Subject: folding six-motor drone frame

Hello,

We make parts for multirotor aircraft and sell them by catalogue to university labs, survey firms and people who build their own camera drones. They ask for a folding hexacopter frame that one person can carry to a field and open by hand, without tools. We sell it bare; the buyer adds motors, electronics and battery. We expect to sell 2,000 a year.

Opposite motor axes are 690 mm apart, and the six are evenly spaced. It has to take 13 inch propellers and 20 N of thrust from each motor. The motors have cans up to 42 mm and M3 holes on a 16 × 19 mm cross, a four-hole 25 mm circle or a triangle with 27 mm sides. Their three leads, with 3.5 mm bullet plugs, should run under cover to the middle, where a 36 mm square flight controller sits. Motor faces must be level within one degree.

Take-off mass is up to 3 kg. That includes a 0.6 kg battery, held with 25 mm webbing, and 1 kg of camera and gimbal. The gimbal hangs on two 10 mm rods, 60 mm apart, and needs 170 mm of free height under them. Users shift it fore and aft by hand to balance the aircraft. The bare frame should weigh about 600 g; tell us if you can't get there.

Landings are rough. The frame must stand a 3 g landing, also when one side touches first while the aircraft drifts, and it must not fold up under itself. Nothing may shake loose in flight. The pilot must see from a distance which end is the front.

Folded, with propellers, battery and gimbal off, it goes into our carry case, which is 820 × 340 × 140 mm inside.

One limit on our side: our saws and routers can't take carbon fibre.

Regards

**Design reasoning**

**What the brief loads and limits**

1. **Thrust.** Each arm carries 20 N at a motor axis 345 mm from the centre. Neighbouring motors are also 345 mm apart, so 330 mm propellers clear each other by 15 mm.

2. **Landing.** 3 kg at 3 g is 88 N, or 44 N a leg. The bad case is 88 N on one skid that is dragged outward. With friction of 0.65, the leg's pivot sees 88 × 61 mm + 57 × 203 mm = 17 N m. That sizes the landing gear.

**Getting 690 mm into the case**

3. **Four arms fold and two stay fixed.** Arms that fold down would hang about 300 mm below the hub, in a case 140 mm high. Six swinging arms would need two more hinges for nothing, since two fixed side arms measure 742 mm over their mounts and the case takes 820. The other four swing flat toward them through 59 degrees. At 60 degrees the motor axes would lie 37 mm from the fixed arm's line, and mounts 40 mm wide would collide; at 59 they clear by nearly 3 mm.

4. **The legs fold outward under the fixed arms.** The open frame is 277 mm high, so fixed legs don't fit. Folded inward, legs 202 mm long from pivots 90 mm off centre would cross each other and the camera. Outward, each swings 75 degrees until its tee meets the fixed arm's mount.

**Stiff arms without carbon**

5. **Drawn 6061-T6 tube, 16 mm with a 0.6 mm wall.** From clip to motor is 251 mm, and I is 862 mm⁴. The stress is 20 × 251 × 8 / 862 = 47 MPa against a yield of 240, and the tube bends by 1.8 mm beyond the clip. A 12 mm tube of the same wall would bend by 4.4 mm. The 14.8 mm bore also carries the motor leads.

6. **Two phenolic plates, 1.6 mm thick and 22 mm apart.** The tubes lie between them, so the pair works as a shallow box. Phenolic laminate is light and routes cleanly; its strength is about 100 MPa. Clips and clamps are the spacers.

**Arms that open by hand and don't rattle**

7. **Pivot.** A glass-filled nylon sleeve fills the gap between the plates. M2.5 shoulder screws turn in both plates, and disc springs press each plate on the sleeve with about 90 N. Full thrust pulls the pivot with 20 × 251 / 51 = 98 N, or 49 N a plate, so no gap opens.

8. **Snap clip.** A solid seat, 51 mm from the pivot, takes the lift of 20 × 302 / 51 = 118 N. A separate spring ring only stops the arm from folding. One ring doing both jobs would have to be too stiff to open by hand. Release is estimated at 2.5 N m, or 8 N at the motor. A second clip holds the folded arm.

**Legs that don't fold under a drifting landing**

9. **A positive lock.** A snap clip holds 2.5 N m and the leg needs 17. So a 3 mm pin crosses the leg 35 mm from its pivot and rests in seats on two phenolic cheeks. Two claws of a bent aluminium catch hook over it with 17,000 / 35 = 486 N. The pin lies 1 mm past the catch's centre, so load draws the claws shut. The catch snaps in by itself; a finger frees it.

10. **The leg hangs from the fixed arm, not the plate.** The cheeks are screwed to lugs on the outer clamp and to a cross bar 33.5 mm further in, which is pulled down with about 500 N. The plate's web there has 3.4 × 1.6 mm of section beside its hole, and 500 × 12 / 8 N mm would put some 500 MPa on it. The bar's screw therefore passes through the plate into a ring round the arm tube. The ring's wall is only 1 mm, to clear a deck post's screw, so it is of 7075-T6.

**Motors, payload and wiring**

11. **Motor mount.** One nylon moulding clamps the tube with one screw, and its vented tray is closed by a routed motor plate. Cross holes in the tubes, and a dowel in each fixed arm, set the motors level. The two front mounts are red.

12. **Payload.** Two 300 mm rails sit 60 mm apart in rubber grommets. Friction holds them, and a hand is meant to draw them along. Friction alone mustn't keep a camera up over people's heads, so a nylon stop sits on both ends of each rail and leaves it 43 mm of travel either way. It is a light push fit, and a screw through stop and rail keeps it there. The stop is 20 mm across, and can't follow the rail through a hanger's 18 mm ring even if the rubber gives. The deck stands on six posts and has six strap slots. The controller is taped to a centre plate between the main plates, and is reached through the upper one's opening.

13. **Leads.** They pass the motor plate's slot, the tray, the tube and, in a folding arm, the sleeve's fork. The tightest place for three leads together is a 7 mm hole between tray and tube.

**Making 2,000 a year**

- Main plates, deck, centre plate, motor plates, cheeks: phenolic sheet, routed, with inside corners of at least 1 mm.
- Arms, legs, skids, rails: aluminium tube, sawn and anodised. Arm holes are drilled in one jig, which keeps the motors level.
- Clips, sleeves, mounts, tees, rail stops: PA6-GF30 mouldings with brass inserts. The volume pays for the tools, and one tool makes every mount.
- Clamps, nut bars, hangers: milled aluminium. Posts, spacers, cross bars: turned.
- Catch: 5052 sheet, laser-cut and bent; its spring is wound from 0.7 mm stainless wire. Grommets and buffers: moulded EPDM.
- Bought: screws with locking patches, inserts, spring pins, disc springs.

**Assembly and service**

1. Set the inserts, then build mounts, arms and legs.
2. Pin the clamp halves to both plates. Fit the centre plate to the lower one and the deck posts to the upper one.
3. Screw clips and folding arms to the lower plate, then the rail hangers, whose grommets cover four clip screws.
4. Slide the leg rings onto the fixed arms, lay the arms on their dowels and fit the cross bars from below.
5. Add the upper plate, nut bars and clamp screws, then the clip and pivot screws.
6. Fit deck, legs and rails, and screw a stop to each end of the rails. Check every joint and the motor level.

In service a mount comes off with one screw, once the leads are unplugged. Its screw needs only about 0.25 N m; much more dents the tube. To slide on a gimbal with closed clamps, the buyer unscrews the two stops at one end, twists them off, and puts them back before flight. Their screws are tightened only lightly, since a rail's wall is 0.3 mm. Only the locking patch then keeps them in, and it wears with use, so a screw that turns in without drag is replaced.

**Check against the brief**

- 690 mm, 13 inch propellers: met, 15 mm between tips.
- Motors: met. A 42 mm can clears the sleeve by 2.5 mm and the corner screws' heads by 0.9 mm; all three hole patterns are there.
- 20 N a motor: met in the tubes (47 of 240 MPa). The plates are estimated at up to 52 of 100 MPa, to be tested.
- Case: met, 742 × 300 × 121 mm folded, with the rails centred, in 820 × 340 × 140.
- Height under the rails: met, 199 mm, and 192 under the grommets, for the 170 needed.
- Camera rods: met, 10 mm and 60 mm apart. With the rods drawn out as far as they go and 1 kg at their ends, 97 mm past the hangers, 3 g gives each rail 15 × 97 × 5 / 108 = 67 of 240 MPa.
- Controller: met, 36 mm square through an opening 38 mm wide. Battery straps: met, 25 mm webbing in slots 36 mm long.
- Front seen from a distance: to be tested; two red mounts, 82 × 40 mm, mark it.
- Mass: missed. The pieces add up to about 700 g, of which the tubes are 192 g. The extra 100 g comes off payload or flight time. Before release we need your answer: will you take the frame at that mass, with a lighter camera or battery to stay within 3 kg?
- 3 g landing: to be tested. On one dragged skid, each end takes 52.5 N, and 52.5 × 118 × 5 / 139 = 223 MPa, close to the yield of 240; if the skids bend, their 0.4 mm wall must grow. Cheeks are estimated at 77 of 100 MPa. The main plates aren't shown to hold: the outer clamp loads them with (88 × 108 + 57 × 230) / 54 = 419 N, against 112 N at full thrust. Their stress must be worked out before release, and the plates thickened if it passes 100 MPa.
- Opening by hand, rail friction (estimated at 60 N a rail, so 120 N for the pair with a gimbal on it), screws staying tight: to be tested. If the rails are too stiff for a hand, the grommets need a wider bore than 9.8 mm.
- Level within one degree: to be tested. Screw clearances could use it up, so each frame is checked. If frames fail, the tubes' 2.6 mm cross holes have to fit the screws more closely.
- Leads: to be tested with the buyer's plugs.

Weak spots: the phenolic plates have little reserve for rough handling, such as a knock on a folded skid; what it does to them is still to be calculated. The locked leg can have up to 4 mm of play at the skid, because the pin's ends vary in width and the catch turns with some clearance.

design.py (build123d, millimetres) builds the pieces and their assembly, and ends with product, the parts list, where each made piece names the folder of its shop programs. Its other words: bodies: what moves as one, the first standing still; joins: how the copies of a body hold; joints: a tree, each at 0 in the pose drawn; stops: copies that meet at the end of a range; followers: pushed along until they touch; springs: their two ends; order: each copy with the way it comes from, and how far; show: about six seconds of the product at work; limbs: a latch, tab or flap that bends as part of its piece; carries: the load of its use; yearly: how many are made in a year; spec: the ratings, loads, sizes and flows of such a product; tools: tool points with their payload. Part 1 of 2:

FILE: design.py
import math

from build123d import *


# ---------------------------------------------------------------- stock and fasteners
CARBON = "phenolic laminate"
TUBE_ALLOY = "aluminium 6061-T6"
ALLOY, NYLON, RUBBER = "aluminium 6061-T6", "PA6-GF30", "rubber EPDM"
SHEET_ALLOY, HARD_ALLOY, SPRING_WIRE = "aluminium 5052-H32", "aluminium 7075-T6", "stainless spring steel 301"
SHEET, THIN_SHEET = 1.6, 1.2  # the thin one for the deck and the centre plate
TUBE_D, TUBE_WALL = 16, 0.6
ROD_D = 10  # skids, and the 10 mm rails of the usual camera gimbal
SKID_WALL, RAIL_WALL = 0.4, 0.3
M25, M25_CLEAR, M3, M3_CLEAR = 2.5, 2.7, 3, 3.2
PITCH = {M25: 0.45, M3: 0.5}
TAP_ROOM = 1.5  # drilled below a blind thread
INSERT_HOLE = M25 + 1  # the standard hole of an M2.5 heat-set insert; its knurl is 0.4 larger, and is drawn at the hole's size
INSERT_LONG, INSERT_SHORT, INSERT_LEAD = 4, 3, 0.3
INSERT_BOSS, INSERT_SHOULDER = 2 * INSERT_HOLE, 1  # a screw that clamps draws its insert onto this shoulder
CROSS_HOLE = 2.6  # in a tube's ends, for the M2.5 screws of sleeve, mount and rail stop
DRAFT = 1
LEAD_IN = 0.5
ROUTED_R = 1.2  # corners of the routed plates

# ---------------------------------------------------------------- axes
MOTOR_R = 345
FOLDING = (300, 240, 60, 120)  # front right, front left, rear right, rear left
FOLD_SENSE = (1, -1, -1, 1)  # each swings toward the nearer fixed arm
FIXED = (0, 180)
PIVOT_R = 43
FOLD = 59  # leaves the folded motor mounts just clear of the fixed ones
GAP = 22  # between the main plates, and between the cheeks of a leg
SKIN = GAP / 2 + SHEET  # from the arms' plane to the outside of a main plate
OPEN_CLIP, FOLDED_CLIP = 51, 65  # from the pivot
LEG_X, SPLAY = 90, 17.5

# ---------------------------------------------------------------- main plate (a quarter or a half of each outline)
RIM = 99.5
PLATE_EDGE = [(RIM, 31.5), (96, 33.8), (76.5, 67.5), (77.2, 70.4), (46, 88.3), (46, 104), (43.5, 106.5), (22.5, 106.5), (19, 100)]
OPENING = [(35.5, 13), (30.5, 18.5), (21.5, 18.5), (19, 21), (19, 30), (14, 35.5), (9, 35.5), (7, 33.5)]
WINDOW = [(79.5, 9), (81.5, 11.5), (81.5, 20), (73, 25.7), (52, 13.7), (52, 8.5), (50, 6.5)]
WINDOW_TURNS = range(30, 360, 60)
SLOT_X, SLOT = (57.5, 82.7), [(9.3, 3), (6.3, 6)]
PIVOT_HOLE = 3.2
POST_SQUARE, POST_X = 23.5, 70
SPARE_HOLES = [(15.5, 95.5), (20.5, 54.5), (40, 21.5), (82, 47.5), (74.5, 60.5)]  # M3, for the builder's fittings

# ---------------------------------------------------------------- deck and centre plate
DECK_EDGE = [(75, 7), (78.5, 10.5), (78.5, 26), (72, 32.5), (55, 32.5), (50.5, 27.5), (38, 27.5), (33.5, 32.5), (13.5, 32.5), (9, 27.5)]
STRAP_X = (25.5, 44, 62)
STRAP_SLOT = [(4.2, 5), (5.7, 7), (5.7, 14.5), (2.7, 18)]  # for 20 to 25 mm battery straps
TIE_W = 2
TIE_SLITS = [[(13.5, 27), (15.5, 29), (31.5, 29), (33.5, 27)], [(55, 27), (57, 29), (70.5, 29), (74.5, 25)]]
DECK_SPARE = (40, 21.5)
POST_AF, POST_H, POST_END, POST_WAIST, POST_THREAD = 5, 30, 6, 4.6, 7.5
SPACER_H = 8
CENTRE_EDGE = [(28, 6), (30.5, 8.5), (30.5, 13.5), (27, 17), (27, 24.5), (24.5, 27), (19, 27), (17, 25), (13, 25), (9.5, 28.5)]
CENTRE_SLOT_X = 17.5
CENTRE_SLOT = [(3.2, 4), (4.5, 6), (4.5, 13), (2, 16)]

# ---------------------------------------------------------------- clamps of the fixed arms
CLAMP_X = (43, 97)
CLAMP_W, CLAMP_T, CLAMP_BOLTS, CLAMP_HOLE = 27, 5, 22, 2.6
CLAMP_SPLIT = 0.4  # left open, so that the screws squeeze the tube
CLAMP_RELIEF_W, CLAMP_RELIEF = 12, 0.6
DOWEL_D, CLAMP_DOWEL, DOWEL_SUNK = 2, 4, 0.1  # a spring pin holds each half on its plate
ARM_DOWEL, ARM_DOWEL_HOLE = 6, 2.1  # a longer one in the lower inner half enters the tube, and sets its reach and the motor's level
LUG_L, LUG_W, LUG_H, LUG_HOLE = 7, 4.5, 5.8, 4
BAR_T, BAR_BOSS, BAR_WAIST, BAR_BLEND = 3, 5, 3.6, 3  # the nut bars lie under the lower plate

# ---------------------------------------------------------------- root sleeve of a folding arm or leg, from its pivot
SLEEVE_W, SLEEVE_H, SLEEVE_FLAT = 22, GAP - 0.6, 9
SLEEVE_NOSE, SLEEVE_SHOULDER, SLEEVE_FLOOR, SLEEVE_END = 4.5, 5, 7, 27
SLEEVE_FORK = GAP - 2 * (INSERT_LONG + INSERT_SHOULDER)  # the motor leads leave between the ears
SLEEVE_SLIT, SLEEVE_SLIT_FROM, SLEEVE_SCREW = 2, 8, 20.5
SCREW_SEAT = (5.2, 1)  # sinks the cross screw's head in sleeve and mount
SLEEVE_PAD = [(12, 4), (10, 6.2), (-6, 6.2)]  # the two pads fill the gap and bear on the plates
SLEEVE_GROOVE_Y, SLEEVE_GROOVE_Z, SLEEVE_GROOVE = 8.3, 6.2, (14, 1.4)
SHOULDER_D, SHOULDER_L, PIVOT_THREAD, PIVOT_HEAD = 3.15, 2.8, 3.5, (5.2, 1.5)
DISC_D, DISC_BORE, DISC_T, DISC_FREE, DISCS = 8, 3.2, 0.3, 0.55, 3  # in series under each pivot screw: 1.65 free, 0.9 solid
DISC_FITTED = SHOULDER_L - SHEET  # 90 N on each plate, against the 50 N with which full thrust draws the sleeve off the upper one

# ---------------------------------------------------------------- snap clip, from the middle of its seat
# A solid seat lies on both plates and carries the arm's lift. A spring ring beside it only keeps the tube from folding.
CLIP_W, CLIP_BACK, CLIP_SCREWS = INSERT_BOSS, 22, (9, 18)
CLIP_JAW = [(2, TUBE_D / 2), (5, 9), (5, GAP / 2)]  # flat past the tube's crown, then a lead-in
CLIP_WEB, CLIP_NOTCH_H, CLIP_NOTCH_R, CLIP_HOLE_DEPTH = 12, 13.6, 4, 5
RING_W, RING_SLIT, RING_BRIDGE = 8, 1.2, 6  # the ring hangs on the seat's web by a bridge
RING_MOUTH = 14.4  # each lip gives 0.8 as the tube passes, and the arm leaves at about 2.5 N m in moist nylon
RING_GRIP = 0.3  # each lip is moulded so far inside the seated tube, and presses it home
RING_TIP = [(4.8, 7.9), (4.8, 9), (2, 9.6)]  # lead-in and tip; fully spread, it clears the plate by 0.3
RING_FLANK = (-6, 9.3)  # the ring thickens toward its root, for an even strain

# ---------------------------------------------------------------- motor mount, from the motor's axis
MOUNT_MOUTH, MOUNT_FLOOR, MOUNT_NECK = -56, -26, -23.5
MOUNT_H, MOUNT_EDGE = 22, 1.5
MOUNT_SLIT_Z, MOUNT_SLIT = -6, 1  # under each flank; it frees the sleeve's bottom, which the cross screw draws onto the tube
MOUNT_FLUTES, MOUNT_FLUTE_D = (5, 5.9), 4.6  # core out the sleeve's corners, and leave four lands on the tube
MOUNT_SECTION = [(10.3, 0), (10.15, 5), (8.7, 7.6), (8.6, MOUNT_H / 2 - MOUNT_EDGE), (7.1, MOUNT_H / 2)]
MOUNT_SCREW = -41.3
MOUNT_GROOVES, MOUNT_GROOVE = (-47.7, -34.5, -30), (2, 9.5, 1.5)
MOUNT_NOTCHES, MOUNT_NOTCH = (-45, -37, -29), (4, 7.2, 8.8)  # length, from y, from z
MOUNT_RIB_X, MOUNT_RIB = -49.5, (4, 22, 5)
LEAD_HOLE, LEAD_HOLE_L = 7, 7  # from the tray into the tube, for three motor leads
TRAY_EDGE = [(26, 6.5), (22.5, 17), (19.5, 20), (9, 20), (6.5, 17.7), (-10, 17.7), (-12, 20), (-20.5, 20), (-25.5, 11.5)]
TRAY_TOP, TRAY_FLANGE, TRAY_BOTTOM, TRAY_WALL, TRAY_SLOPE = 4.4, -2, -7, 1.5, 30
TRAY_BELLY = [(24, 8), (14, 16.5), (-15, 16.5), (-25, 9)]
TRAY_ROOM = [(24.4, 6.2), (22.4, 12.2), (19, 12.8), (16, 13.4), (14.5, 15.6), (14.5, 18.5), (9.6, 18.5), (7.1, 16.2),
             (-10.6, 16.2), (-12.6, 18.5), (-15.5, 18.5), (-15.5, 15.4), (-17.5, 13), (-22, 12.5)]  # round the corner bosses
TRAY_WELL, TRAY_LEDGE = [(23, 7.3), (13.3, 15.4), (-14, 15.4), (-21.8, 9.5)], -0.4
VENT_W, VENT_PITCH, VENTS = 3.3, 8.5, ((-15, 8), (3, 18))  # middle and length
CORNER_SCREWS = [(x, y) for x in (-19, 18) for y in (-16.3, 16.3)]
CORNER_WELL = 4.2  # the corner inserts go in through it, from below, as far as the parting face z = 0
MOTOR_PLATE_NOTCH = [(MOUNT_NECK + 0.4, 15.5)]
MOTOR_HOLE, MOTOR_BORE, LEAD_SLOT_X, LEAD_SLOT = 3.1, 11, -16.5, (21, 5.5)
# M3 motor bases: the 16 x 19 cross, 25 across the diagonals, and the 27 triangle
MOTOR_HOLES = [(19 / 2, (0, 180)), (16 / 2, (90, 270)), (25 / 2, (45, 135, 225, 315)), (27 / math.sqrt(3), (0, 120, 240))]
MOTOR_HEAD_ROOM = 6  # in the tray's wall, for the heads of the triangle's screws

# ---------------------------------------------------------------- landing gear
LEG_DROP = SKIN + BAR_T + 1 + SLEEVE_W / 2  # the folded leg's sleeve clears the nut bar
LEG_TUBE_L, SKID_L = 189, 290
CROSS_BAR_AF, CROSS_BAR_END, CROSS_BAR_MIDDLE, CROSS_BAR_NECK, CROSS_BAR_THREAD = 8, 3.5, 6, 6.5, 5.5  # in a landing the cheeks bend it about its one screw
LEG_HANGER_T, LEG_HANGER_FOOT = CLAMP_T, 7  # that screw hangs in a ring round the fixed arm, so that the tube bears the landing and not the plate
LEG_HANGER_BORE, LEG_HANGER_WALL, LEG_HANGER_LEAD = TUBE_D + 0.2, 1, 0.3  # it slides onto the tube, and clears the deck post's screw
CHEEK_EDGE = [(65.5, -12.8), (93.6, -12.8), (93.6, -16.2), (100.2, -16.2), (100.2, -6.5), (102, -4.7), (105.5, -4.7), (110, -15), (108, -23),
              (101, -32), (99, -44), (98, -54.5), (101.5, -65.5), (98, -69), (90, -70.5), (82, -74), (77.5, -71.5), (76.5, -65), (82.5, -46), (78, -32), (65.5, -19)]
CHEEK_WAIST, CHEEK_BLEND = (-50, -30), 12  # between these heights a landing bends the cheek most, and its corners are blended
TEE_D, TEE_TOP, TEE_FLOOR, TEE_COLLAR = 20, 28, 6.5, (22, 5)
TEE_SKID_D, TEE_SKID_L, TEE_SLIT = 14, 40, 1.2
TEE_SCREW_X, TEE_SCREW_Y, TEE_BOSS_D, TEE_BOSS_H, TEE_SPOT = (9, 24), 11.6, INSERT_BOSS, 5, 5.4
TEE_SCREWS = [(x, s * TEE_SCREW_Y) for x in TEE_SCREW_X for s in (1, -1)]
LEG_L = SLEEVE_FLOOR + LEG_TUBE_L + TEE_FLOOR
LEG_FOLD = 90 - SPLAY + math.degrees(math.asin((LEG_DROP - MOUNT_H / 2 - TEE_SKID_D / 2) / LEG_L))  # the tee lands under the fixed arm's mount
BUFFER_D, BUFFER_DEPTH, BUFFER_BORE = 19, 17, ROD_D - 0.4
BUFFER_SIDE = [(8.5, 0), (8.5, 2), (7.4, 3), (7.4, 5.5), (BUFFER_D / 2, 7), (BUFFER_D / 2, 13), (7.6, 14.5), (7.6, 20), (5.5, 21.5)]

# ---------------------------------------------------------------- catch of a leg, between the cheeks, from its own pivot
# Two claws hook over a pin through the leg. They hold 17 N m: a 3 g landing at 3 kg on one skid that is dragged outward.
LEG_PIN_X, LEG_PIN_D, LEG_PIN_L = 35, 3, 26  # from the leg's pivot; the pin's ends stop in a seat on each cheek
LEG_PIN_FREE = 3.5  # ISO 8752: where no hole closes it, the pin is up to so wide
LEG_PIN_SEAT = LEG_PIN_FREE + 0.5
CATCH_REACH, CATCH_PAST = 19, 1  # the pin lies past the catch's centre, so that the load draws the claws shut
CATCH_FACE = CATCH_REACH - LEG_PIN_D / 2 + LEG_PIN_FREE
CATCH_T, CATCH_W, CATCH_SWING = 2, GAP - 0.6, 12
CATCH_POST_D, CATCH_HOLE, CATCH_STOP, CATCH_POST_THREAD = 5, 5.2, 8, 5.5  # it turns on one post; a second, in a slot, ends its swing
CATCH_PAD = (-15, -7)  # the bridge between the claws, which a finger presses to free the leg
CATCH_CLAW = [(7.8, 10), (7.8, 22.4), (4.6, 27.4), (2.2, 27.4), (-2.3, CATCH_FACE), (2.8, CATCH_FACE), (2.8, 15)]  # with a 35 degree lead-in
CATCH_BODY = [(-5.5, 13), (-8, 9), (CATCH_PAD[0], 8.5), (CATCH_PAD[0], 0), (CATCH_PAD[1], 0), (CATCH_PAD[1], 5.2), (-4.8, 5.2), (-4.8, -2), (-2, -4.8), (2, -4.8), (4.8, -2)]
WIRE_D, COIL_R, COIL_PITCH, COILS = 0.7, 3.3, 0.8, 6  # torsion spring on the catch's post
SPRING_LEGS, SPRING_FREE = (8, 10), 70  # wound 70 degrees from free: 22 N mm, or 2 N on the pad

# ---------------------------------------------------------------- payload rails
RAIL_L, RAIL_SPACING = 300, 60  # the 60 mm spacing of camera gimbals
HANGER_Y, HANGER_DROP, HANGER_T = 95.5, 13.7, 4.4
HANGER_D, HANGER_BORE, HANGER_FOOT, HANGER_SCREWS, HANGER_THREAD = 23, 18, 20, 15, 5.2
GROMMET_D, GROMMET_W, GROMMET_EDGE = 24, 9.5, 0.8
GROMMET_WAIST = HANGER_BORE + 0.4  # squeezed by the ring
GROMMET_BORE = ROD_D - 0.2  # a hand draws a rail through its two grommets with about 60 N
RAIL_STOP_L, RAIL_STOP_W, RAIL_STOP_H = INSERT_BOSS, 13, HANGER_BORE + 2  # too high to pass a hanger's ring, even without its rubber
RAIL_STOP_BORE = ROD_D - 0.02  # a light push fit, which a hand can twist off

ARM_Z = BUFFER_D / 2 + LEG_L * math.cos(math.radians(SPLAY)) + LEG_DROP
INSERT_TOP = TUBE_D / 2 + INSERT_SHOULDER + INSERT_SHORT  # of a cross screw's insert, from the tube's axis
FIXED_TUBE_FROM = 38
FIXED_TUBE_L = MOTOR_R + MOUNT_FLOOR - FIXED_TUBE_FROM
FOLDING_TUBE_L = MOTOR_R + MOUNT_FLOOR - PIVOT_R - SLEEVE_FLOOR
LUG_SCREW = (CLAMP_X[1] + CLAMP_T / 2 + LUG_HOLE, -(GAP - LUG_H) / 2)
CROSS_BAR = (POST_X, -SKIN - CROSS_BAR_AF / 2)
CATCH_PIVOT = (LEG_PIN_X - CATCH_PAST, -CATCH_REACH)  # from the leg's pivot
CATCH_POSTS = [(0, 0), (0, CATCH_STOP)]
# The spring's legs run almost side by side: one lies on the pad's side of the stop post, the other on the edge of the pad.
SPRING_FROM = 90 + math.degrees(math.asin((COIL_R + (CATCH_POST_D + WIRE_D) / 2) / CATCH_STOP))
SPRING_TO = math.degrees(math.atan2(CATCH_T, CATCH_PAD[1]) - math.asin((COIL_R + WIRE_D / 2) / math.hypot(CATCH_T, CATCH_PAD[1])))
SPRING_TURN = 360 * COILS + 180 + SPRING_FROM - SPRING_TO
ON_FLOOR = (Align.CENTER, Align.CENTER, Align.MIN)
HANGING = (Align.CENTER, Align.CENTER, Align.MAX)


# ================================================================ outlines
def halved(points):
    """A whole outline from the half that lies above the x axis."""
    return points + [(x, -y) for x, y in reversed(points) if y]


def quartered(points):
    """A whole outline from its first quarter."""
    return halved(points + [(-x, y) for x, y in reversed(points) if x])


def four(x, y):
    return [(x, y), (-x, y), (-x, -y), (x, -y)]


def outline(points, radius=0):
    """A polygon with rounded corners."""
    area = sum(a[0] * b[1] - a[1] * b[0] for a, b in zip(points, points[1:] + points[:1]))
    with BuildSketch() as shape:
        Polygon(*(points if area > 0 else points[::-1]), align=None)
        if radius:
            fillet(shape.vertices(), radius)
    return shape.sketch


def slit(points, width):
    """A narrow slot along a bent line."""
    with BuildSketch() as shape:
        for a, b in zip(points, points[1:]):
            SlotCenterPoint((Vector(a) + Vector(b)) / 2, b, width)
    return shape.sketch


def spot(place, x=0, y=0, z=0):
    return (place * Pos(x, y, z)).position


def plan(place, x=0, y=0):
    return tuple(spot(place, x, y))[:2]


# ================================================================ routed plates
def clip_screw_spots(pivot, reach, back=-1):
    return [plan(pivot, reach, back * s) for s in CLIP_SCREWS]


def make_main_plate():
    pivot = Rot(0, 0, FOLDING[2]) * Pos(PIVOT_R, 0, 0) * Rot(180, 0, 0)
    small = clip_screw_spots(pivot, OPEN_CLIP) + clip_screw_spots(pivot * Rot(0, 0, FOLD), FOLDED_CLIP, back=1)
    small += [(x, CLAMP_BOLTS / 2) for x in CLAMP_X] + [((RAIL_SPACING + s * HANGER_SCREWS) / 2, HANGER_Y) for s in (-1, 1)]
    with BuildPart() as plate:
        with BuildSketch():
            add(outline(quartered(PLATE_EDGE), ROUTED_R))
            add(outline(quartered(OPENING), ROUTED_R), mode=Mode.SUBTRACT)
            for turn in WINDOW_TURNS:
                add(outline(halved(WINDOW), ROUTED_R), rotation=turn, mode=Mode.SUBTRACT)
            with Locations([(s * x, 0) for x in SLOT_X for s in (-1, 1)]):
                add(outline(quartered(SLOT), ROUTED_R), mode=Mode.SUBTRACT)
        extrude(amount=SHEET)
        with Locations([p for xy in small for p in four(*xy)]):
            Hole(M25_CLEAR / 2)
        with Locations([p for xy in SPARE_HOLES for p in four(*xy)] + POST_SPOTS):
            Hole(M3_CLEAR / 2)
        with Locations(four(*plan(pivot))):
            Hole(PIVOT_HOLE / 2)
        with Locations([(s * x, 0) for x in CLAMP_X for s in (-1, 1)]):
            Hole(DOWEL_D / 2)
    return plate.part


def tie_slits():
    return [[(sx * x, sy * y) for x, y in line] for line in TIE_SLITS for sx, sy in four(1, 1)]


def make_deck():
    with BuildPart() as deck:
        with BuildSketch():
            add(outline(quartered(DECK_EDGE), ROUTED_R))
            with Locations([(s * x, 0) for x in STRAP_X for s in (-1, 1)]):
                add(outline(quartered(STRAP_SLOT), ROUTED_R), mode=Mode.SUBTRACT)
            for line in tie_slits():
                add(slit(line, TIE_W), mode=Mode.SUBTRACT)
        extrude(amount=THIN_SHEET)
        with Locations(POST_SPOTS + four(*DECK_SPARE)):
            Hole(M3_CLEAR / 2)
    return deck.part


def make_centre_plate():
    with BuildPart() as plate:
        with BuildSketch():
            add(outline(quartered(CENTRE_EDGE), ROUTED_R))
            with Locations((CENTRE_SLOT_X, 0), (-CENTRE_SLOT_X, 0)):
                add(outline(quartered(CENTRE_SLOT), ROUTED_R), mode=Mode.SUBTRACT)
        extrude(amount=THIN_SHEET)
        with Locations(four(POST_SQUARE, POST_SQUARE)):
            Hole(M3_CLEAR / 2)
    return plate.part


def make_motor_plate():
    with BuildPart() as plate:
        with BuildSketch():
            add(outline(halved(TRAY_EDGE[:-1] + MOTOR_PLATE_NOTCH), ROUTED_R))
            Circle(MOTOR_BORE / 2, mode=Mode.SUBTRACT)
            with Locations((LEAD_SLOT_X, 0)):
                SlotOverall(*LEAD_SLOT, rotation=90, mode=Mode.SUBTRACT)
        extrude(amount=SHEET)
        with Locations([plan(Rot(0, 0, turn), r) for r, turns in MOTOR_HOLES for turn in turns]):
            Hole(MOTOR_HOLE / 2)
        with Locations(CORNER_SCREWS):
            Hole(M25_CLEAR / 2)
    return plate.part


def make_cheek():
    """Side plate of a leg bracket; x as in the frame, y is the height over the arms' plane."""
    pivot = Pos(LEG_X, -LEG_DROP) * Rot(0, 0, SPLAY - 90)
    with BuildPart() as cheek:
        with BuildSketch() as shape:
            add(outline(CHEEK_EDGE))
            fillet(shape.vertices() - shape.vertices().filter_by_position(Axis.Y, *CHEEK_WAIST), ROUTED_R)
            fillet(shape.vertices().filter_by_position(Axis.Y, *CHEEK_WAIST), CHEEK_BLEND)
            with Locations(plan(pivot, LEG_PIN_X, (LEG_PIN_SEAT - LEG_PIN_D) / 2)):
                Circle(LEG_PIN_SEAT / 2, mode=Mode.SUBTRACT)
            fillet(shape.vertices().sort_by_distance(spot(pivot, LEG_PIN_X))[:2], LEAD_IN)
        extrude(amount=SHEET)
        with Locations([LUG_SCREW, CROSS_BAR] + [plan(pivot * Pos(*CATCH_PIVOT), *at) for at in CATCH_POSTS]):
            Hole(M25_CLEAR / 2)
        with Locations(plan(pivot)):
            Hole(PIVOT_HOLE / 2)
    return cheek.part


# ================================================================ tubes, along x from their inner end
def tube(d, wall, length, holes=()):
    """holes: (x, the side that the drill enters from, diameter, depth)"""
    with BuildPart() as part:
        with BuildSketch(Plane.YZ):
            Circle(d / 2)
            Circle(d / 2 - wall, mode=Mode.SUBTRACT)
        extrude(amount=length)
        for x, side, diameter, depth in holes:
            with Locations(Plane(Vector(x, 0, 0) + Vector(side) * d / 2, z_dir=side)):
                Hole(diameter / 2, depth)
    return part.part


THROUGH, TIP_HOLE = TUBE_D + 1, MOUNT_FLOOR - MOUNT_SCREW
ROOT_HOLE = (SLEEVE_SCREW - SLEEVE_FLOOR, (0, 1, 0), CROSS_HOLE, THROUGH)
FIXED_HOLES = [(CLAMP_X[0] - FIXED_TUBE_FROM, (0, 0, -1), ARM_DOWEL_HOLE, 3 * TUBE_WALL), (FIXED_TUBE_L - TIP_HOLE, (0, 0, 1), CROSS_HOLE, THROUGH)]
FOLDING_HOLES = [ROOT_HOLE, (FOLDING_TUBE_L - TIP_HOLE, (0, 0, 1), CROSS_HOLE, THROUGH)]
LEG_HOLES = [ROOT_HOLE, (LEG_PIN_X - SLEEVE_FLOOR, (0, 0, 1), LEG_PIN_D, THROUGH)]
RAIL_HOLES = [(x, (0, 1, 0), CROSS_HOLE, THROUGH) for x in (RAIL_STOP_L / 2, RAIL_L - RAIL_STOP_L / 2)]


def make_fixed_tube():
    return tube(TUBE_D, TUBE_WALL, FIXED_TUBE_L, FIXED_HOLES)


def make_folding_tube():
    return tube(TUBE_D, TUBE_WALL, FOLDING_TUBE_L, FOLDING_HOLES)


def make_leg_tube():
    return tube(TUBE_D, TUBE_WALL, LEG_TUBE_L, LEG_HOLES)


def make_skid():
    return tube(ROD_D, SKID_WALL, SKID_L)


def make_rail():
    return tube(ROD_D, RAIL_WALL, RAIL_L, RAIL_HOLES)


# ================================================================ aluminium fittings
def clamp_outline():
    """Half a clamp, seen along the tube; its back lies on a main plate."""
    with BuildSketch() as shape:
        with Locations((0, -CLAMP_SPLIT / 2)):
            Rectangle(CLAMP_W, (GAP - CLAMP_SPLIT) / 2, align=(Align.CENTER, Align.MAX))
        fillet(shape.vertices(), LEAD_IN)
        Circle(TUBE_D / 2, mode=Mode.SUBTRACT)
        relief_r = (CLAMP_RELIEF_W**2 / 4 + CLAMP_RELIEF**2) / (2 * CLAMP_RELIEF)
        with Locations((0, CLAMP_RELIEF - GAP / 2 - relief_r)):
            Circle(relief_r, mode=Mode.SUBTRACT)
    return shape.sketch


def make_clamp_half():
    with BuildPart() as clamp:
        extrude(clamp_outline(), amount=CLAMP_T / 2, both=True)
        with Locations(Plane.XZ), GridLocations(CLAMP_BOLTS, 0, 2, 1):
            Hole(CLAMP_HOLE / 2)
        with Locations(Plane.XZ):
            Hole(DOWEL_D / 2)
    return clamp.part


def lug_outlines():
    with BuildSketch() as shape:
        with Locations((0, LUG_SCREW[1])), GridLocations(GAP - LUG_W, 0, 2, 1):
            RectangleRounded(LUG_W, LUG_H, LEAD_IN)
    return shape.sketch


def make_lug_clamp():
    """Lower half of an outer clamp: its two lugs carry the cheeks of a leg."""
    with BuildPart() as clamp:
        add(make_clamp_half())
        extrude(Pos(0, 0, CLAMP_T / 2) * lug_outlines(), amount=LUG_L)
        with Locations(Pos(0, LUG_SCREW[1], CLAMP_T / 2 + LUG_HOLE) * Rot(0, 90, 0)):
            Hole(M25 / 2)
    return clamp.part


def nut_bar_outline():
    with BuildSketch() as shape:
        Rectangle(CLAMP_BOLTS, BAR_WAIST)
        with GridLocations(CLAMP_BOLTS, 0, 2, 1):
            Circle(BAR_BOSS / 2)
        fillet([v for v in shape.vertices() if abs(abs(v.Y) - BAR_WAIST / 2) < 0.01], BAR_BLEND)
    return shape.sketch


def make_nut_bar():
    with BuildPart() as bar:
        extrude(nut_bar_outline(), amount=BAR_T)
        with GridLocations(CLAMP_BOLTS, 0, 2, 1):
            Hole(M25 / 2)
    return bar.part


def hanger_outline(d=HANGER_D, foot=HANGER_FOOT, drop=HANGER_DROP):
    """A ring whose flanks run tangent into a flat foot."""
    corner = Vector(foot / 2, drop)
    touch = (corner.normalized() * d / 2).rotate(Axis.Z, -math.degrees(math.acos(d / 2 / corner.length)))
    with BuildSketch() as shape:
        with BuildLine():
            Polyline(touch, corner, (-corner.X, corner.Y), (-touch.X, touch.Y))
            ThreePointArc((-touch.X, touch.Y), (0, -d / 2), touch)
        make_face()
        fillet(shape.vertices().group_by(Axis.Y)[-1], LEAD_IN)
    return shape.sketch


def make_hanger():
    with BuildPart() as hanger:
        extrude(hanger_outline(), amount=HANGER_T / 2, both=True)
        Hole(HANGER_BORE / 2)
        with Locations(Pos(0, HANGER_DROP) * Rot(-90, 0, 0)), GridLocations(HANGER_SCREWS, 0, 2, 1):
            Cylinder(M25 / 2, HANGER_THREAD, align=HANGING, mode=Mode.SUBTRACT)
            Cylinder((M25 - PITCH[M25]) / 2, HANGER_THREAD + 0.7, align=HANGING, mode=Mode.SUBTRACT)
    return hanger.part


def leg_hanger_outline():
    return hanger_outline(LEG_HANGER_BORE + 2 * LEG_HANGER_WALL, LEG_HANGER_FOOT, GAP / 2)


def make_leg_hanger():
    """A ring round a fixed arm; its foot stands on the lower plate and takes the cross bar's screw."""
    with BuildPart() as hanger:
        extrude(leg_hanger_outline(), amount=LEG_HANGER_T / 2, both=True)
        Hole(LEG_HANGER_BORE / 2)
        chamfer(hanger.faces().sort_by(Axis.Z)[-1].inner_wires()[0].edges(), LEG_HANGER_LEAD)
        with Locations(Pos(0, GAP / 2) * Rot(-90, 0, 0)):
            Hole(M25 / 2, GAP / 2)
    return hanger.part


def hexagon_post(af, length, necks=(), neck_d=0, thread=M3, depth=None):
    """Hexagon bar along z with turned necks, tapped from both ends or right through."""
    with BuildPart() as post:
        with BuildSketch():
            RegularPolygon(af / 2, 6, major_radius=False)
        extrude(amount=length)
        for start, end in necks:
            with BuildSketch(Plane.XY.offset(start)):
                Circle(af)
                Circle(neck_d / 2, mode=Mode.SUBTRACT)
            extrude(amount=end - start, mode=Mode.SUBTRACT)
        with Locations(Pos(0, 0, length), Rot(180, 0, 0)):
            Cylinder(thread / 2, depth or length, align=HANGING, mode=Mode.SUBTRACT)
            if depth:
                Cylinder((thread - PITCH[thread]) / 2, depth + TAP_ROOM, align=HANGING, mode=Mode.SUBTRACT)
    return post.part


def make_deck_post():
    return hexagon_post(POST_AF, POST_H, [(POST_END, POST_H - POST_END)], POST_WAIST, M3, POST_THREAD)


def make_spacer():
    return hexagon_post(POST_AF, SPACER_H)


def make_cross_bar():
    """Ties the inner corners of a leg's cheeks, through the lower plate, to the leg hanger."""
    inner = (GAP - CROSS_BAR_MIDDLE) / 2
    with BuildPart() as bar:
        add(hexagon_post(CROSS_BAR_AF, GAP, [(CROSS_BAR_END, inner), (GAP - inner, GAP - CROSS_BAR_END)], CROSS_BAR_NECK, M25, CROSS_BAR_THREAD))
        with Locations(Pos(0, 0, GAP / 2) * Rot(90, 0, 0)):
            Hole(M25_CLEAR / 2)
    return bar.part


# ================================================================ catch of a leg
def make_catch_post():
    with BuildPart() as post:
        Cylinder(CATCH_POST_D / 2, GAP, align=ON_FLOOR)
        with Locations(Pos(0, 0, GAP), Rot(180, 0, 0)):
            Cylinder(M25 / 2, CATCH_POST_THREAD, align=HANGING, mode=Mode.SUBTRACT)
            Cylinder((M25 - PITCH[M25]) / 2, CATCH_POST_THREAD + TAP_ROOM, align=HANGING, mode=Mode.SUBTRACT)
    return post.part


def catch_side():
    """One claw, as far as its bend; the stop post meets the ends of the slot."""
    bend, play = 2 * CATCH_T, math.degrees((CATCH_HOLE - CATCH_POST_D) / 2 / CATCH_STOP)
    with BuildSketch() as shape:
        add(outline(CATCH_CLAW + CATCH_BODY, CATCH_T / 2))
        with Locations((CATCH_PAD[1] + 1, bend)):
            Rectangle(CATCH_W, CATCH_W, align=Align.MAX, mode=Mode.SUBTRACT)
        Circle(CATCH_HOLE / 2, mode=Mode.SUBTRACT)
        first, last = (plan(Rot(0, 0, turn), 0, CATCH_STOP) for turn in (play, CATCH_SWING - play))
        add(slit([first, last], CATCH_HOLE), mode=Mode.SUBTRACT)
    return shape.sketch


def make_catch():
    """Two claws bent up from the finger pad; it turns about z, and the leg pulls toward +y."""
    bend, (start, end) = 2 * CATCH_T, CATCH_PAD
    with BuildPart() as catch:
        with BuildSketch(Plane.YZ.offset(start)):
            with Locations((2 * bend, 0)):
                RectangleRounded(4 * bend, CATCH_W, bend)
                RectangleRounded(4 * bend - 2 * CATCH_T, CATCH_W - 2 * CATCH_T, CATCH_T, mode=Mode.SUBTRACT)
            Rectangle(2 * bend, 2 * CATCH_W, mode=Mode.INTERSECT)
        extrude(amount=end - start)
        for z in (CATCH_W / 2 - CATCH_T, -CATCH_W / 2):
            extrude(Pos(0, 0, z) * catch_side(), amount=CATCH_T, dir=(0, 0, 1))
    return catch.part


def spring_path():
    """From the tip on the stop post, through the coils, to the tip on the pad; a press on the pad winds it tighter."""
    step = SPRING_TURN / (2 * COILS)
    rise = COIL_PITCH * step / 360
    with BuildLine() as path:
        arc = Edge.make_helix(COIL_PITCH, rise, COIL_R, lefthand=True)
        coil = [Rot(0, 0, SPRING_FROM - 90 - k * step) * Pos(0, 0, (k - COILS) * rise) * arc for k in range(2 * COILS)]
        first, last = (Vector(v.X, v.Y).normalized() for v in (coil[0] % 0, coil[-1] % 1))
        Line(coil[0] @ 0 - first * SPRING_LEGS[0], coil[0] @ 0)
        add(coil)
        Line(coil[-1] @ 1, coil[-1] @ 1 + last * SPRING_LEGS[1])
    return path.wire()


def make_catch_spring():
    path = spring_path()
    with BuildPart() as spring:
        with BuildSketch(Plane(path @ 0, z_dir=path % 0)):
            Circle(WIRE_D / 2)
        sweep(path=path, is_frenet=True)
    return spring.part


# ================================================================ mouldings
def lean(depth):
    return depth * math.tan(math.radians(DRAFT))


def insert_seat(depth):
    """The hole for a heat-set insert, down from z = 0, with its lead-in."""
    r = INSERT_HOLE / 2
    with BuildPart() as room:
        revolve(Plane.XZ * outline([(0, 0), (r + INSERT_LEAD, 0), (r, -INSERT_LEAD), (r, -depth), (0, -depth)]), Axis.Z)
    return room.part


def socket(mouth, floor):
    """The room for the end of a 16 mm tube along x, with its lead-in; it has no draft, so that the clamp bears all along."""
    way, r = math.copysign(1, floor - mouth), TUBE_D / 2
    with BuildPart() as room:
        revolve(outline([(mouth, 0), (mouth, r + LEAD_IN), (mouth + way * LEAD_IN, r), (floor, r), (floor, 0)]), Axis.X)
    return room.part


def sleeve_fork():
    """The room between the ears and through the tube's stop."""
    with BuildPart() as room:
        side = [(SLEEVE_SHOULDER, SLEEVE_FORK / 2 - lean(2 * SLEEVE_SHOULDER)), (-SLEEVE_SHOULDER, SLEEVE_FORK / 2)]
        extrude(Plane.XZ * outline(halved(side)), amount=SLEEVE_W, both=True)
        with BuildSketch(Plane.YZ):
            Circle(SLEEVE_FORK / 2 - LEAD_IN)
        extrude(amount=SLEEVE_FLOOR)
    return room.part


def sleeve_plan():
    """The sleeve seen along its pivot: shoulders that taper to a round nose."""
    wide = SLEEVE_W / 2 + 1
    with BuildPart() as block:
        with BuildSketch():
            add(outline(halved([(SLEEVE_END + 1, wide), (SLEEVE_SHOULDER + 0.7, wide), (-1, SLEEVE_NOSE - 1.5)])))
            Circle(SLEEVE_NOSE)
        extrude(amount=GAP / 2 + 1, taper=DRAFT)
        mirror(about=Plane.XY)
    return block.part


def make_sleeve():
    """Root of a folding arm or leg: the tube along +x, the pivot along z."""
    w, h, flat = SLEEVE_W / 2, SLEEVE_H / 2, SLEEVE_FLAT / 2
    with BuildPart() as sleeve:
        # body: an octagon, with a wider pad on top and below
        extrude(Plane.YZ.offset(-SLEEVE_NOSE) * outline(quartered([(w, 0), (w - lean(flat), flat), (flat, h)])), amount=SLEEVE_NOSE + SLEEVE_END)
        for side in (1, -1):
            extrude(Plane.XY.offset(side * flat) * outline(halved(SLEEVE_PAD)), amount=GAP / 2 - flat, dir=(0, 0, side), taper=3 * DRAFT)
        # nose
        add(sleeve_plan(), mode=Mode.INTERSECT)
        add(sleeve_fork(), mode=Mode.SUBTRACT)
        add(socket(SLEEVE_END, SLEEVE_FLOOR), mode=Mode.SUBTRACT)
        # slit, and a groove along each slanted face
        with BuildSketch():
            with Locations((SLEEVE_END, 0)):
                SlotOverall(2 * (SLEEVE_END - SLEEVE_SLIT_FROM), SLEEVE_SLIT)
        extrude(amount=GAP, both=True, mode=Mode.SUBTRACT)
        for side in (1, -1):
            with BuildSketch(Plane.XY.offset(side * SLEEVE_GROOVE_Z)):
                with Locations(((SLEEVE_FLOOR + SLEEVE_END) / 2, 0)), GridLocations(0, 2 * SLEEVE_GROOVE_Y, 1, 2):
                    SlotOverall(*SLEEVE_GROOVE)
            extrude(amount=side * h, mode=Mode.SUBTRACT)
        # pivot inserts, each on the floor of its hole
        Hole(M25_CLEAR / 2)
        with Locations(Pos(0, 0, GAP / 2), Pos(0, 0, -GAP / 2) * Rot(180, 0, 0)):
            add(insert_seat(INSERT_LONG), mode=Mode.SUBTRACT)
        # cross screw, and its insert behind a shoulder
        with Locations(Pos(SLEEVE_SCREW, INSERT_TOP) * Rot(-90, 0, 0)):
            Cylinder(INSERT_BOSS / 2, INSERT_SHORT, align=HANGING)
            add(insert_seat(INSERT_SHORT), mode=Mode.SUBTRACT)
        with Locations(Pos(SLEEVE_SCREW, -w) * Rot(90, 0, 0)):
            CounterBoreHole(M25_CLEAR / 2, SCREW_SEAT[0] / 2, SCREW_SEAT[1], w + INSERT_TOP)
    return sleeve.part


def seat_outline(inset=0):
    """The clip's seat seen along the tube; what bears on neither tube nor plate is drawn in by the draft."""
    r, top, back = TUBE_D / 2, GAP / 2, CLIP_BACK - inset
    flat, *tip = CLIP_JAW
    notch_x, notch_y = CLIP_WEB - inset, CLIP_NOTCH_H / 2 + inset
    with BuildSketch() as shape:
        with BuildLine():
            RadiusArc((-r, 0), (0, r), r)
            Polyline((0, r), flat, *[(x - inset, y) for x, y in tip], (-back, top), (-back, notch_y))
            FilletPolyline((-back, notch_y), (-notch_x, notch_y), (-notch_x, 0), radius=CLIP_NOTCH_R + inset)
            mirror(about=Plane.XZ)
        make_face()
    return shape.sketch


def ring_outline(inset=0):
    """The clip's spring ring as moulded; its outside is drawn in by the draft."""
    r = TUBE_D / 2
    lip = (math.sqrt((r - RING_GRIP) ** 2 - RING_MOUTH**2 / 4), RING_MOUTH / 2)
    (tip_x, tip_y), (_, tip_top), crown = RING_TIP
    crown, flank = (crown[0], crown[1] - inset), (RING_FLANK[0] + inset / 2, RING_FLANK[1] - inset)
    with BuildSketch() as shape:
        with BuildLine():
            TangentArc((-r, 0), (0, r), tangent=(0, 1))
            TangentArc((0, r), lip, tangent=(1, 0))
            Polyline(lip, (tip_x - inset, tip_y), (tip_x - inset, tip_top - inset), crown)
            ThreePointArc(crown, flank, (inset - CLIP_WEB, 0))
            mirror(about=Plane.XZ)
        make_face()
    return shape.sketch


def make_clip():
    """Snap clip: the tube lies along z and enters from +x; the plates lie at +y and -y, and the ring toward the pivot."""
    ring_z = -CLIP_W / 2 - RING_SLIT
    with BuildPart() as clip:
        loft([Pos(0, 0, -CLIP_W / 2) * seat_outline(), Pos(0, 0, CLIP_W / 2) * seat_outline(lean(CLIP_W))], ruled=True)
        with BuildSketch(Plane.XY.offset(ring_z)):
            add(ring_outline())
            Rectangle(CLIP_BACK * 2, RING_BRIDGE, mode=Mode.INTERSECT)
        extrude(amount=RING_SLIT)
        loft([Pos(0, 0, ring_z) * ring_outline(), Pos(0, 0, ring_z - RING_W) * ring_outline(0.6 * lean(RING_W))], ruled=True)
        with Locations([Pos(-s, side * GAP / 2) * Rot(-side * 90, 0, 0) for s in CLIP_SCREWS for side in (1, -1)]):
            add(insert_seat(CLIP_HOLE_DEPTH), mode=Mode.SUBTRACT)
    return clip.part


def tray_room():
    """The hollow under the motor plate, with its cooling slots."""
    with BuildPart() as room:
        extrude(Plane.XY.offset(TRAY_TOP) * outline(halved(TRAY_ROOM)), amount=TRAY_TOP - TRAY_LEDGE, dir=(0, 0, -1), taper=DRAFT)
        triangle, turns = MOTOR_HOLES[-1]
        with BuildSketch(Plane.XY.offset(TRAY_LEDGE)):
            with PolarLocations(triangle, len(turns)):
                Circle(MOTOR_HEAD_ROOM / 2)
        extrude(amount=TRAY_TOP - TRAY_LEDGE, taper=-DRAFT)
        extrude(Plane.XY.offset(TRAY_LEDGE) * outline(halved(TRAY_WELL)), amount=TRAY_LEDGE - TRAY_BOTTOM - TRAY_WALL, dir=(0, 0, -1), taper=TRAY_SLOPE)
        with BuildSketch(Plane.XY.offset(TRAY_BOTTOM)):
            for x, length in VENTS:
                with Locations((x, 0)), GridLocations(0, VENT_PITCH, 1, 3):
                    SlotOverall(length, VENT_W)
        extrude(amount=TRAY_LEDGE - TRAY_BOTTOM, taper=-DRAFT)
    return room.part


def mount_bore():
    """The room for the tube with its flutes and slits, and the way for the motor leads."""
    depth = MOUNT_FLOOR - MOUNT_MOUTH
    with BuildPart() as room:
        add(socket(MOUNT_MOUTH, MOUNT_FLOOR))
        with BuildSketch(Plane.YZ.offset(MOUNT_MOUTH)):
            with Locations(four(*MOUNT_FLUTES)):
                Circle(MOUNT_FLUTE_D / 2)
        extrude(amount=depth, taper=DRAFT / 2)
        side_view = [(MOUNT_FLOOR, MOUNT_SLIT / 2), (MOUNT_MOUTH, MOUNT_SLIT / 2 + lean(depth) / 2)]
        extrude(Pos(0, 0, MOUNT_SLIT_Z) * (Plane.XZ * outline(halved(side_view))), amount=MOUNT_H / 2, both=True)
        with BuildSketch(Plane.YZ.offset(MOUNT_FLOOR)):
            Circle(LEAD_HOLE / 2)
        extrude(amount=LEAD_HOLE_L, taper=DRAFT)
    return room.part

def make_mount():
    """Motor mount: a slit sleeve that clamps the tube, and a vented tray; the motor's axis is z."""
    h, edge = MOUNT_H / 2, MOUNT_EDGE
    with BuildPart() as mount:
        # sleeve, with bevelled ends and a rib on each flank
        extrude(Plane.YZ.offset(MOUNT_MOUTH) * outline(quartered(MOUNT_SECTION)), amount=MOUNT_NECK - MOUNT_MOUTH)
        side_view = [(MOUNT_NECK, 0), (MOUNT_NECK - lean(h), h - edge), (MOUNT_NECK - edge, h), (MOUNT_MOUTH + edge, h), (MOUNT_MOUTH, h - edge)]
        extrude(Plane.XZ * outline(halved(side_view)), amount=MOUNT_H, both=True, mode=Mode.INTERSECT)
        with BuildSketch():
            with Locations((MOUNT_RIB_X, 0)):
                Rectangle(*MOUNT_RIB[:2])
        extrude(amount=MOUNT_RIB[2], both=True, taper=3 * DRAFT)
        # tray
        rim = outline(halved(TRAY_EDGE), ROUTED_R)
        extrude(rim, amount=TRAY_TOP, taper=DRAFT)
        extrude(rim, amount=-TRAY_FLANGE, dir=(0, 0, -1), taper=DRAFT)
        extrude(Plane.XY.offset(TRAY_FLANGE) * outline(halved(TRAY_BELLY)), amount=TRAY_FLANGE - TRAY_BOTTOM, dir=(0, 0, -1), taper=TRAY_SLOPE)
        add(tray_room(), mode=Mode.SUBTRACT)
        add(mount_bore(), mode=Mode.SUBTRACT)
        # grooves and notches on top and below
        for face in (Rot(0, 0, 0), Rot(180, 0, 0)):
            with Locations([face * Pos(x, 0, h) for x in MOUNT_GROOVES]):
                Box(*MOUNT_GROOVE, align=HANGING, mode=Mode.SUBTRACT)
            with Locations([face * Pos(x, s * (MOUNT_NOTCH[1] + 2), MOUNT_NOTCH[2]) for x in MOUNT_NOTCHES for s in (1, -1)]):
                Box(MOUNT_NOTCH[0], 4, 4, align=ON_FLOOR, mode=Mode.SUBTRACT)
        # cross screw and corner screws, each with its insert from below, behind a shoulder
        with BuildSketch(Plane.XY.offset(INSERT_SHOULDER - h)):
            with Locations((MOUNT_SCREW, 0)):
                Circle(INSERT_BOSS / 2 + lean(h))
        extrude(amount=h - INSERT_TOP - INSERT_SHOULDER, taper=3 * DRAFT)
        with Locations((MOUNT_SCREW, 0, h)):
            CounterBoreHole(M25_CLEAR / 2, SCREW_SEAT[0] / 2, SCREW_SEAT[1], h + INSERT_TOP)
        with Locations(Pos(MOUNT_SCREW, 0, -INSERT_TOP) * Rot(180, 0, 0)):
            add(insert_seat(INSERT_SHORT), mode=Mode.SUBTRACT)
        with Locations([Pos(x, y) * Rot(180, 0, 0) for x, y in CORNER_SCREWS]):
            Cylinder(CORNER_WELL / 2, -TRAY_FLANGE, align=ON_FLOOR, mode=Mode.SUBTRACT)
            Hole(M25_CLEAR / 2, TRAY_TOP)
            add(insert_seat(INSERT_SHORT), mode=Mode.SUBTRACT)
    return mount.part


def tee_socket():
    """The room for the leg tube, with the slit that runs down into the skid's bore."""
    with BuildPart() as room:
        add(socket(TEE_TOP, TEE_FLOOR))
        extrude(Plane.XZ * outline(halved([(TEE_TOP, (TEE_SLIT + lean(TEE_TOP)) / 2 + 0.02), (0, TEE_SLIT / 2)])), amount=TEE_SKID_L / 2, both=True)
    return room.part


def tee_bore():
    r, end = ROD_D / 2, TEE_SKID_L / 2
    with BuildPart() as room:
        revolve(outline(halved([(0, end), (r + LEAD_IN, end), (r, end - LEAD_IN)])), Axis.Y)
    return room.part


def make_tee():
    """Joins the leg (along +x) to the skid (along y); four screws across its slit pinch both."""
    r, collar_r, skid_r, end = TEE_D / 2, TEE_COLLAR[0] / 2, TEE_SKID_D / 2, TEE_SKID_L / 2
    collar_x = TEE_TOP - TEE_COLLAR[1]
    with BuildPart() as tee:
        revolve(outline([(0, 0), (0, skid_r - 1), (TEE_FLOOR + 1, r), (collar_x - 1, r), (collar_x, collar_r), (TEE_TOP, collar_r), (TEE_TOP, 0)]), Axis.X)
        Cylinder(skid_r, 2 * end, rotation=(90, 0, 0))
        with BuildSketch():
            with Locations([(x, 0) for x in TEE_SCREW_X]):
                SlotCenterToCenter(2 * TEE_SCREW_Y, TEE_BOSS_D, rotation=90)
        extrude(amount=TEE_BOSS_H, both=True, taper=DRAFT)
        add(tee_socket(), mode=Mode.SUBTRACT)
        add(tee_bore(), mode=Mode.SUBTRACT)
        for face in (Rot(0, 0, 0), Rot(180, 0, 0)):
            with Locations([face * Pos(x, y, TEE_BOSS_H) for x, y in TEE_SCREWS]):
                Cone(TEE_SPOT / 2, TEE_SPOT / 2 + lean(collar_r), collar_r, align=ON_FLOOR, mode=Mode.SUBTRACT)
                Cylinder(M25_CLEAR / 2, TEE_BOSS_H, align=HANGING, mode=Mode.SUBTRACT)
        with Locations([Rot(180, 0, 0) * Pos(x, y, TEE_BOSS_H) for x, y in TEE_SCREWS]):
            add(insert_seat(INSERT_SHORT), mode=Mode.SUBTRACT)
    return tee.part


def make_buffer():
    """Rubber foot on a skid's end; its mouth is at z = 0."""
    r = BUFFER_BORE / 2
    with BuildPart() as buffer:
        section = [(0, BUFFER_DEPTH), (r, BUFFER_DEPTH), (r, LEAD_IN), (r + LEAD_IN, 0)] + BUFFER_SIDE + [(0, BUFFER_SIDE[-1][1])]
        with BuildSketch(Plane.XZ) as half:
            add(outline(section))
            fillet([v for v in half.vertices() if v.X > r + 1], 0.8)
        revolve(axis=Axis.Z)
    return buffer.part


def make_rail_stop():
    """Collar pushed onto a rail's end: the rail lies along y, and a screw along z passes through both."""
    with BuildPart() as stop:
        with BuildSketch():
            RectangleRounded(RAIL_STOP_W, RAIL_STOP_L, 1)
        extrude(amount=RAIL_STOP_H / 2, both=True, taper=DRAFT)
        Cylinder(RAIL_STOP_BORE / 2, 2 * RAIL_STOP_L, rotation=(90, 0, 0), mode=Mode.SUBTRACT)
        Hole(M25_CLEAR / 2)
        with Locations(Rot(180, 0, 0) * Pos(0, 0, RAIL_STOP_H / 2)):
            add(insert_seat(INSERT_SHORT), mode=Mode.SUBTRACT)
    return stop.part


def make_grommet():
    r, w = GROMMET_BORE / 2, GROMMET_W / 2
    with BuildPart() as grommet:
        section = [(GROMMET_WAIST / 2, HANGER_T / 2), (GROMMET_D / 2, HANGER_T / 2), (GROMMET_D / 2, w), (r + LEAD_IN, w), (r, w - LEAD_IN)]
        with BuildSketch(Plane.XZ) as half:
            add(outline(halved(section)))
            fillet(half.vertices().group_by(Axis.X)[-1], GROMMET_EDGE)
        revolve(axis=Axis.Z)
    return grommet.part


# ================================================================ bought parts
def screw(d, length, head, key):
    """A socket screw from its head's half section; the shank points to -z."""
    with BuildPart() as part:
        top = head[-1][1]
        revolve(Plane.XZ * outline([(0, -length), (0.38 * d, -length), (d / 2, 0.12 * d - length), (d / 2, 0), *head, (0, top)]), Axis.Z)
        with BuildSketch(Plane.XY.offset(top)):
            RegularPolygon(key / 2, 6, major_radius=False)
        extrude(amount=-0.55 * top, mode=Mode.SUBTRACT)
    return part.part


def button_head(d, h):
    return [(d / 2, 0), (d / 2, 0.15 * h), (0.46 * d, 0.4 * h), (0.2 * d, h)]


def make_button_screw(d, length):
    """ISO 7380"""
    head_d, head_h, key = {M25: (4.7, 1.4, 1.5), M3: (5.7, 1.65, 2)}[d]
    return screw(d, length, button_head(head_d, head_h), key)


def make_cap_screw(d, length):
    """ISO 4762"""
    head_d, key = {M25: (4.5, 2), M3: (5.5, 2.5)}[d]
    return screw(d, length, [(head_d / 2, 0), (head_d / 2, 0.9 * d), (head_d / 2 - 0.1 * d, d)], key)


def make_pivot_screw():
    """M2.5 shoulder screw: it tightens on the sleeve's insert, and its shoulder turns in the plate."""
    with BuildPart() as part:
        add(screw(M25, SHOULDER_L + PIVOT_THREAD, button_head(*PIVOT_HEAD), 1.5))
        Cylinder(SHOULDER_D / 2, SHOULDER_L, align=HANGING)
    return part.part


def make_disc_springs():
    """They press a plate or cheek on the sleeve: the pivot has no end play, and a folded leg stays up."""
    with BuildPart() as stack:
        Cylinder(DISC_D / 2, DISC_FITTED, align=ON_FLOOR)
        Hole(DISC_BORE / 2)
    return stack.part


def make_insert(length):
    with BuildPart() as insert:
        Cylinder(INSERT_HOLE / 2, length, align=HANGING)
        Hole(M25 / 2)
    return insert.part


def make_spring_pin(d, length):
    """ISO 8752, down from z = 0, as it sits in its hole."""
    with BuildPart() as pin:
        Cylinder(d / 2, length, align=HANGING)
        chamfer(pin.edges().filter_by(GeomType.CIRCLE), 0.1 * d)
        Hole(0.3 * d)
    return pin.part


# ================================================================ where each copy lies
POST_SPOTS = four(POST_SQUARE, POST_SQUARE) + [(POST_X, 0), (-POST_X, 0)]
HUB = Pos(0, 0, ARM_Z)
OVER = Rot(180, 0, 0)
BOTH = (Rot(0, 0, 0), OVER)
ACROSS = Plane((0, 0, 0), x_dir=(0, 1, 0), z_dir=(1, 0, 0)).location  # z along a tube, y up

SIDES = [HUB * Rot(0, 0, a) for a in FIXED]
UPRIGHT = [side * Rot(90, 0, 0) for side in SIDES]  # the plane in which a leg swings
ARM_ROOTS = [HUB * Rot(0, 0, a) * Pos(PIVOT_R, 0, 0) for a in FOLDING]
# At a hinge x runs along the tube, z is the pivot, and the tube folds toward +y.
ARM_HINGES = [root * BOTH[sense < 0] for root, sense in zip(ARM_ROOTS, FOLD_SENSE)]
LEG_HINGES = [side * Pos(LEG_X, -LEG_DROP) * Rot(0, 0, SPLAY - 90) for side in UPRIGHT]
HINGES = ARM_HINGES + LEG_HINGES
MOUNTS = [HUB * Rot(0, 0, a) * Pos(MOTOR_R, 0, 0) for a in FOLDING + FIXED]
CLIPS = ([hinge * Pos(OPEN_CLIP, 0, 0) * ACROSS for hinge in ARM_HINGES]
         + [hinge * Rot(0, 0, FOLD) * Pos(FOLDED_CLIP, 0, 0) * OVER * ACROSS for hinge in ARM_HINGES])
CLIP_SEATS = [clip * face * Rot(-90, 0, 0) * Pos(-s, 0, GAP / 2) for clip in CLIPS for face in BOTH for s in CLIP_SCREWS]
INNER_CLAMPS, OUTER_CLAMPS = ([side * Pos(x, 0, 0) * ACROSS for side in SIDES] for x in CLAMP_X)
LOWER_HALVES, UPPER_HALVES = INNER_CLAMPS + OUTER_CLAMPS, [clamp * Rot(0, 0, 180) for clamp in INNER_CLAMPS + OUTER_CLAMPS]
DOWELS = [half * Rot(90, 0, 0) * Pos(0, 0, SKIN - DOWEL_SUNK) for half in LOWER_HALVES + UPPER_HALVES]
CATCHES = [hinge * Pos(*CATCH_PIVOT) for hinge in LEG_HINGES]
FEET = [hinge * Pos(LEG_L, 0, 0) * Rot(0, 0, 180) * Rot(90, 0, 0) for hinge in LEG_HINGES]  # x up the leg, y along the skid
HANGERS = [HUB * Pos(x * RAIL_SPACING / 2, y * HANGER_Y, -SKIN - HANGER_DROP) * Rot(90, 0, 0) for y in (-1, 1) for x in (1, -1)]
RAIL_STOPS = [HUB * Pos(x * RAIL_SPACING / 2, y * (RAIL_L - RAIL_STOP_L) / 2, -SKIN - HANGER_DROP) * Rot(0, 90 * x, 0) for y in (-1, 1) for x in (1, -1)]
POSTS = [HUB * Pos(x, y, SKIN) for x, y in POST_SPOTS]
SPACERS = [HUB * Pos(x, y, -GAP / 2) for x, y in POST_SPOTS[:4]]

PLACES = {
    "Main plate": [HUB * Pos(0, 0, -SKIN), HUB * Pos(0, 0, GAP / 2)],
    "Deck": [HUB * Pos(0, 0, SKIN + POST_H)],
    "Deck post": POSTS,
    "Deck screw": [post * Pos(0, 0, POST_H + THIN_SHEET) for post in POSTS],
    "Post screw": [post * Pos(0, 0, -SHEET) * OVER for post in POSTS],
    "Centre plate": [HUB * Pos(0, 0, SPACER_H - GAP / 2)],
    "Spacer": SPACERS,
    "Spacer screw": [s * Pos(0, 0, -SHEET) * OVER for s in SPACERS] + [s * Pos(0, 0, SPACER_H + THIN_SHEET) for s in SPACERS],
    "Clamp half": INNER_CLAMPS + UPPER_HALVES,
    "Lug clamp": OUTER_CLAMPS,
    "Arm dowel": DOWELS[:2],
    "Clamp dowel": DOWELS[2:],
    "Nut bar": [clamp * Rot(90, 0, 0) * Pos(0, 0, SKIN) for clamp in INNER_CLAMPS + OUTER_CLAMPS],
    "Clamp screw": [clamp * Rot(-90, 0, 0) * Pos(s * CLAMP_BOLTS / 2, 0, SKIN) for clamp in INNER_CLAMPS + OUTER_CLAMPS for s in (1, -1)],
    "Fixed arm tube": [side * Pos(FIXED_TUBE_FROM, 0, 0) for side in SIDES],
    "Folding arm tube": [hinge * Pos(SLEEVE_FLOOR, 0, 0) for hinge in ARM_HINGES],
    "Leg tube": [hinge * Pos(SLEEVE_FLOOR, 0, 0) for hinge in LEG_HINGES],
    "Root sleeve": HINGES,
    "Pivot insert": [hinge * face * Pos(0, 0, GAP / 2) for hinge in HINGES for face in BOTH],
    "Arm pivot screw": [hinge * face * Pos(0, 0, GAP / 2 + SHOULDER_L) for hinge in ARM_HINGES for face in BOTH],
    "Leg pivot screw": [hinge * face * Pos(0, 0, GAP / 2 + SHOULDER_L) for hinge in LEG_HINGES for face in BOTH],
    "Disc spring stack": [hinge * face * Pos(0, 0, SKIN) for hinge in HINGES for face in BOTH],
    "Sleeve insert": [hinge * Pos(SLEEVE_SCREW, INSERT_TOP, 0) * Rot(-90, 0, 0) for hinge in HINGES],
    "Sleeve screw": [hinge * Pos(SLEEVE_SCREW, SCREW_SEAT[1] - SLEEVE_W / 2, 0) * Rot(90, 0, 0) for hinge in HINGES],
    "Clip": CLIPS,
    "Clip insert": CLIP_SEATS,
    "Clip screw": [seat * Pos(0, 0, SHEET) for seat in CLIP_SEATS],
    "Red mount": MOUNTS[:2],
    "Black mount": MOUNTS[2:],
    "Mount insert": [mount * Pos(MOUNT_SCREW, 0, -INSERT_TOP) * OVER for mount in MOUNTS],
    "Mount screw": [mount * Pos(MOUNT_SCREW, 0, MOUNT_H / 2 - SCREW_SEAT[1]) for mount in MOUNTS],
    "Motor plate": [mount * Pos(0, 0, TRAY_TOP) for mount in MOUNTS],
    "Corner insert": [mount * Pos(x, y) * OVER for mount in MOUNTS for x, y in CORNER_SCREWS],
    "Corner screw": [mount * Pos(x, y, TRAY_TOP + SHEET) for mount in MOUNTS for x, y in CORNER_SCREWS],
    "Cheek": [side * Pos(0, 0, z) for side in UPRIGHT for z in (GAP / 2, -SKIN)],
    "Cheek screw": [side * Pos(*at) * face * Pos(0, 0, SKIN) for side in UPRIGHT for face in BOTH for at in (LUG_SCREW, CROSS_BAR)],
    "Leg pin": [hinge * Pos(LEG_PIN_X, 0, LEG_PIN_L / 2) for hinge in LEG_HINGES],
    "Catch": CATCHES,
    "Catch spring": CATCHES,
    "Catch post": [catch * Pos(*at, -GAP / 2) for catch in CATCHES for at in CATCH_POSTS],
    "Catch screw": [catch * Pos(*at) * face * Pos(0, 0, SKIN) for catch in CATCHES for face in BOTH for at in CATCH_POSTS],
    "Cross bar": [side * Pos(*CROSS_BAR, -GAP / 2) for side in UPRIGHT],
    "Cross bar screw": [side * Pos(POST_X, 0, -SKIN - CROSS_BAR_AF) * OVER for side in SIDES],
    "Leg hanger": [side * Pos(POST_X, 0, 0) * ACROSS * Rot(0, 0, 180) for side in SIDES],
    "Tee": FEET,
    "Tee insert": [foot * OVER * Pos(x, y, TEE_BOSS_H) for foot in FEET for x, y in TEE_SCREWS],
    "Tee screw": [foot * Pos(x, y, TEE_BOSS_H) for foot in FEET for x, y in TEE_SCREWS],
    "Skid": [foot * Rot(0, 0, 90) * Pos(-SKID_L / 2, 0, 0) for foot in FEET],
    "Buffer": [foot * Rot(turn, 0, 0) * Pos(0, 0, SKID_L / 2 - BUFFER_DEPTH) for foot in FEET for turn in (90, -90)],
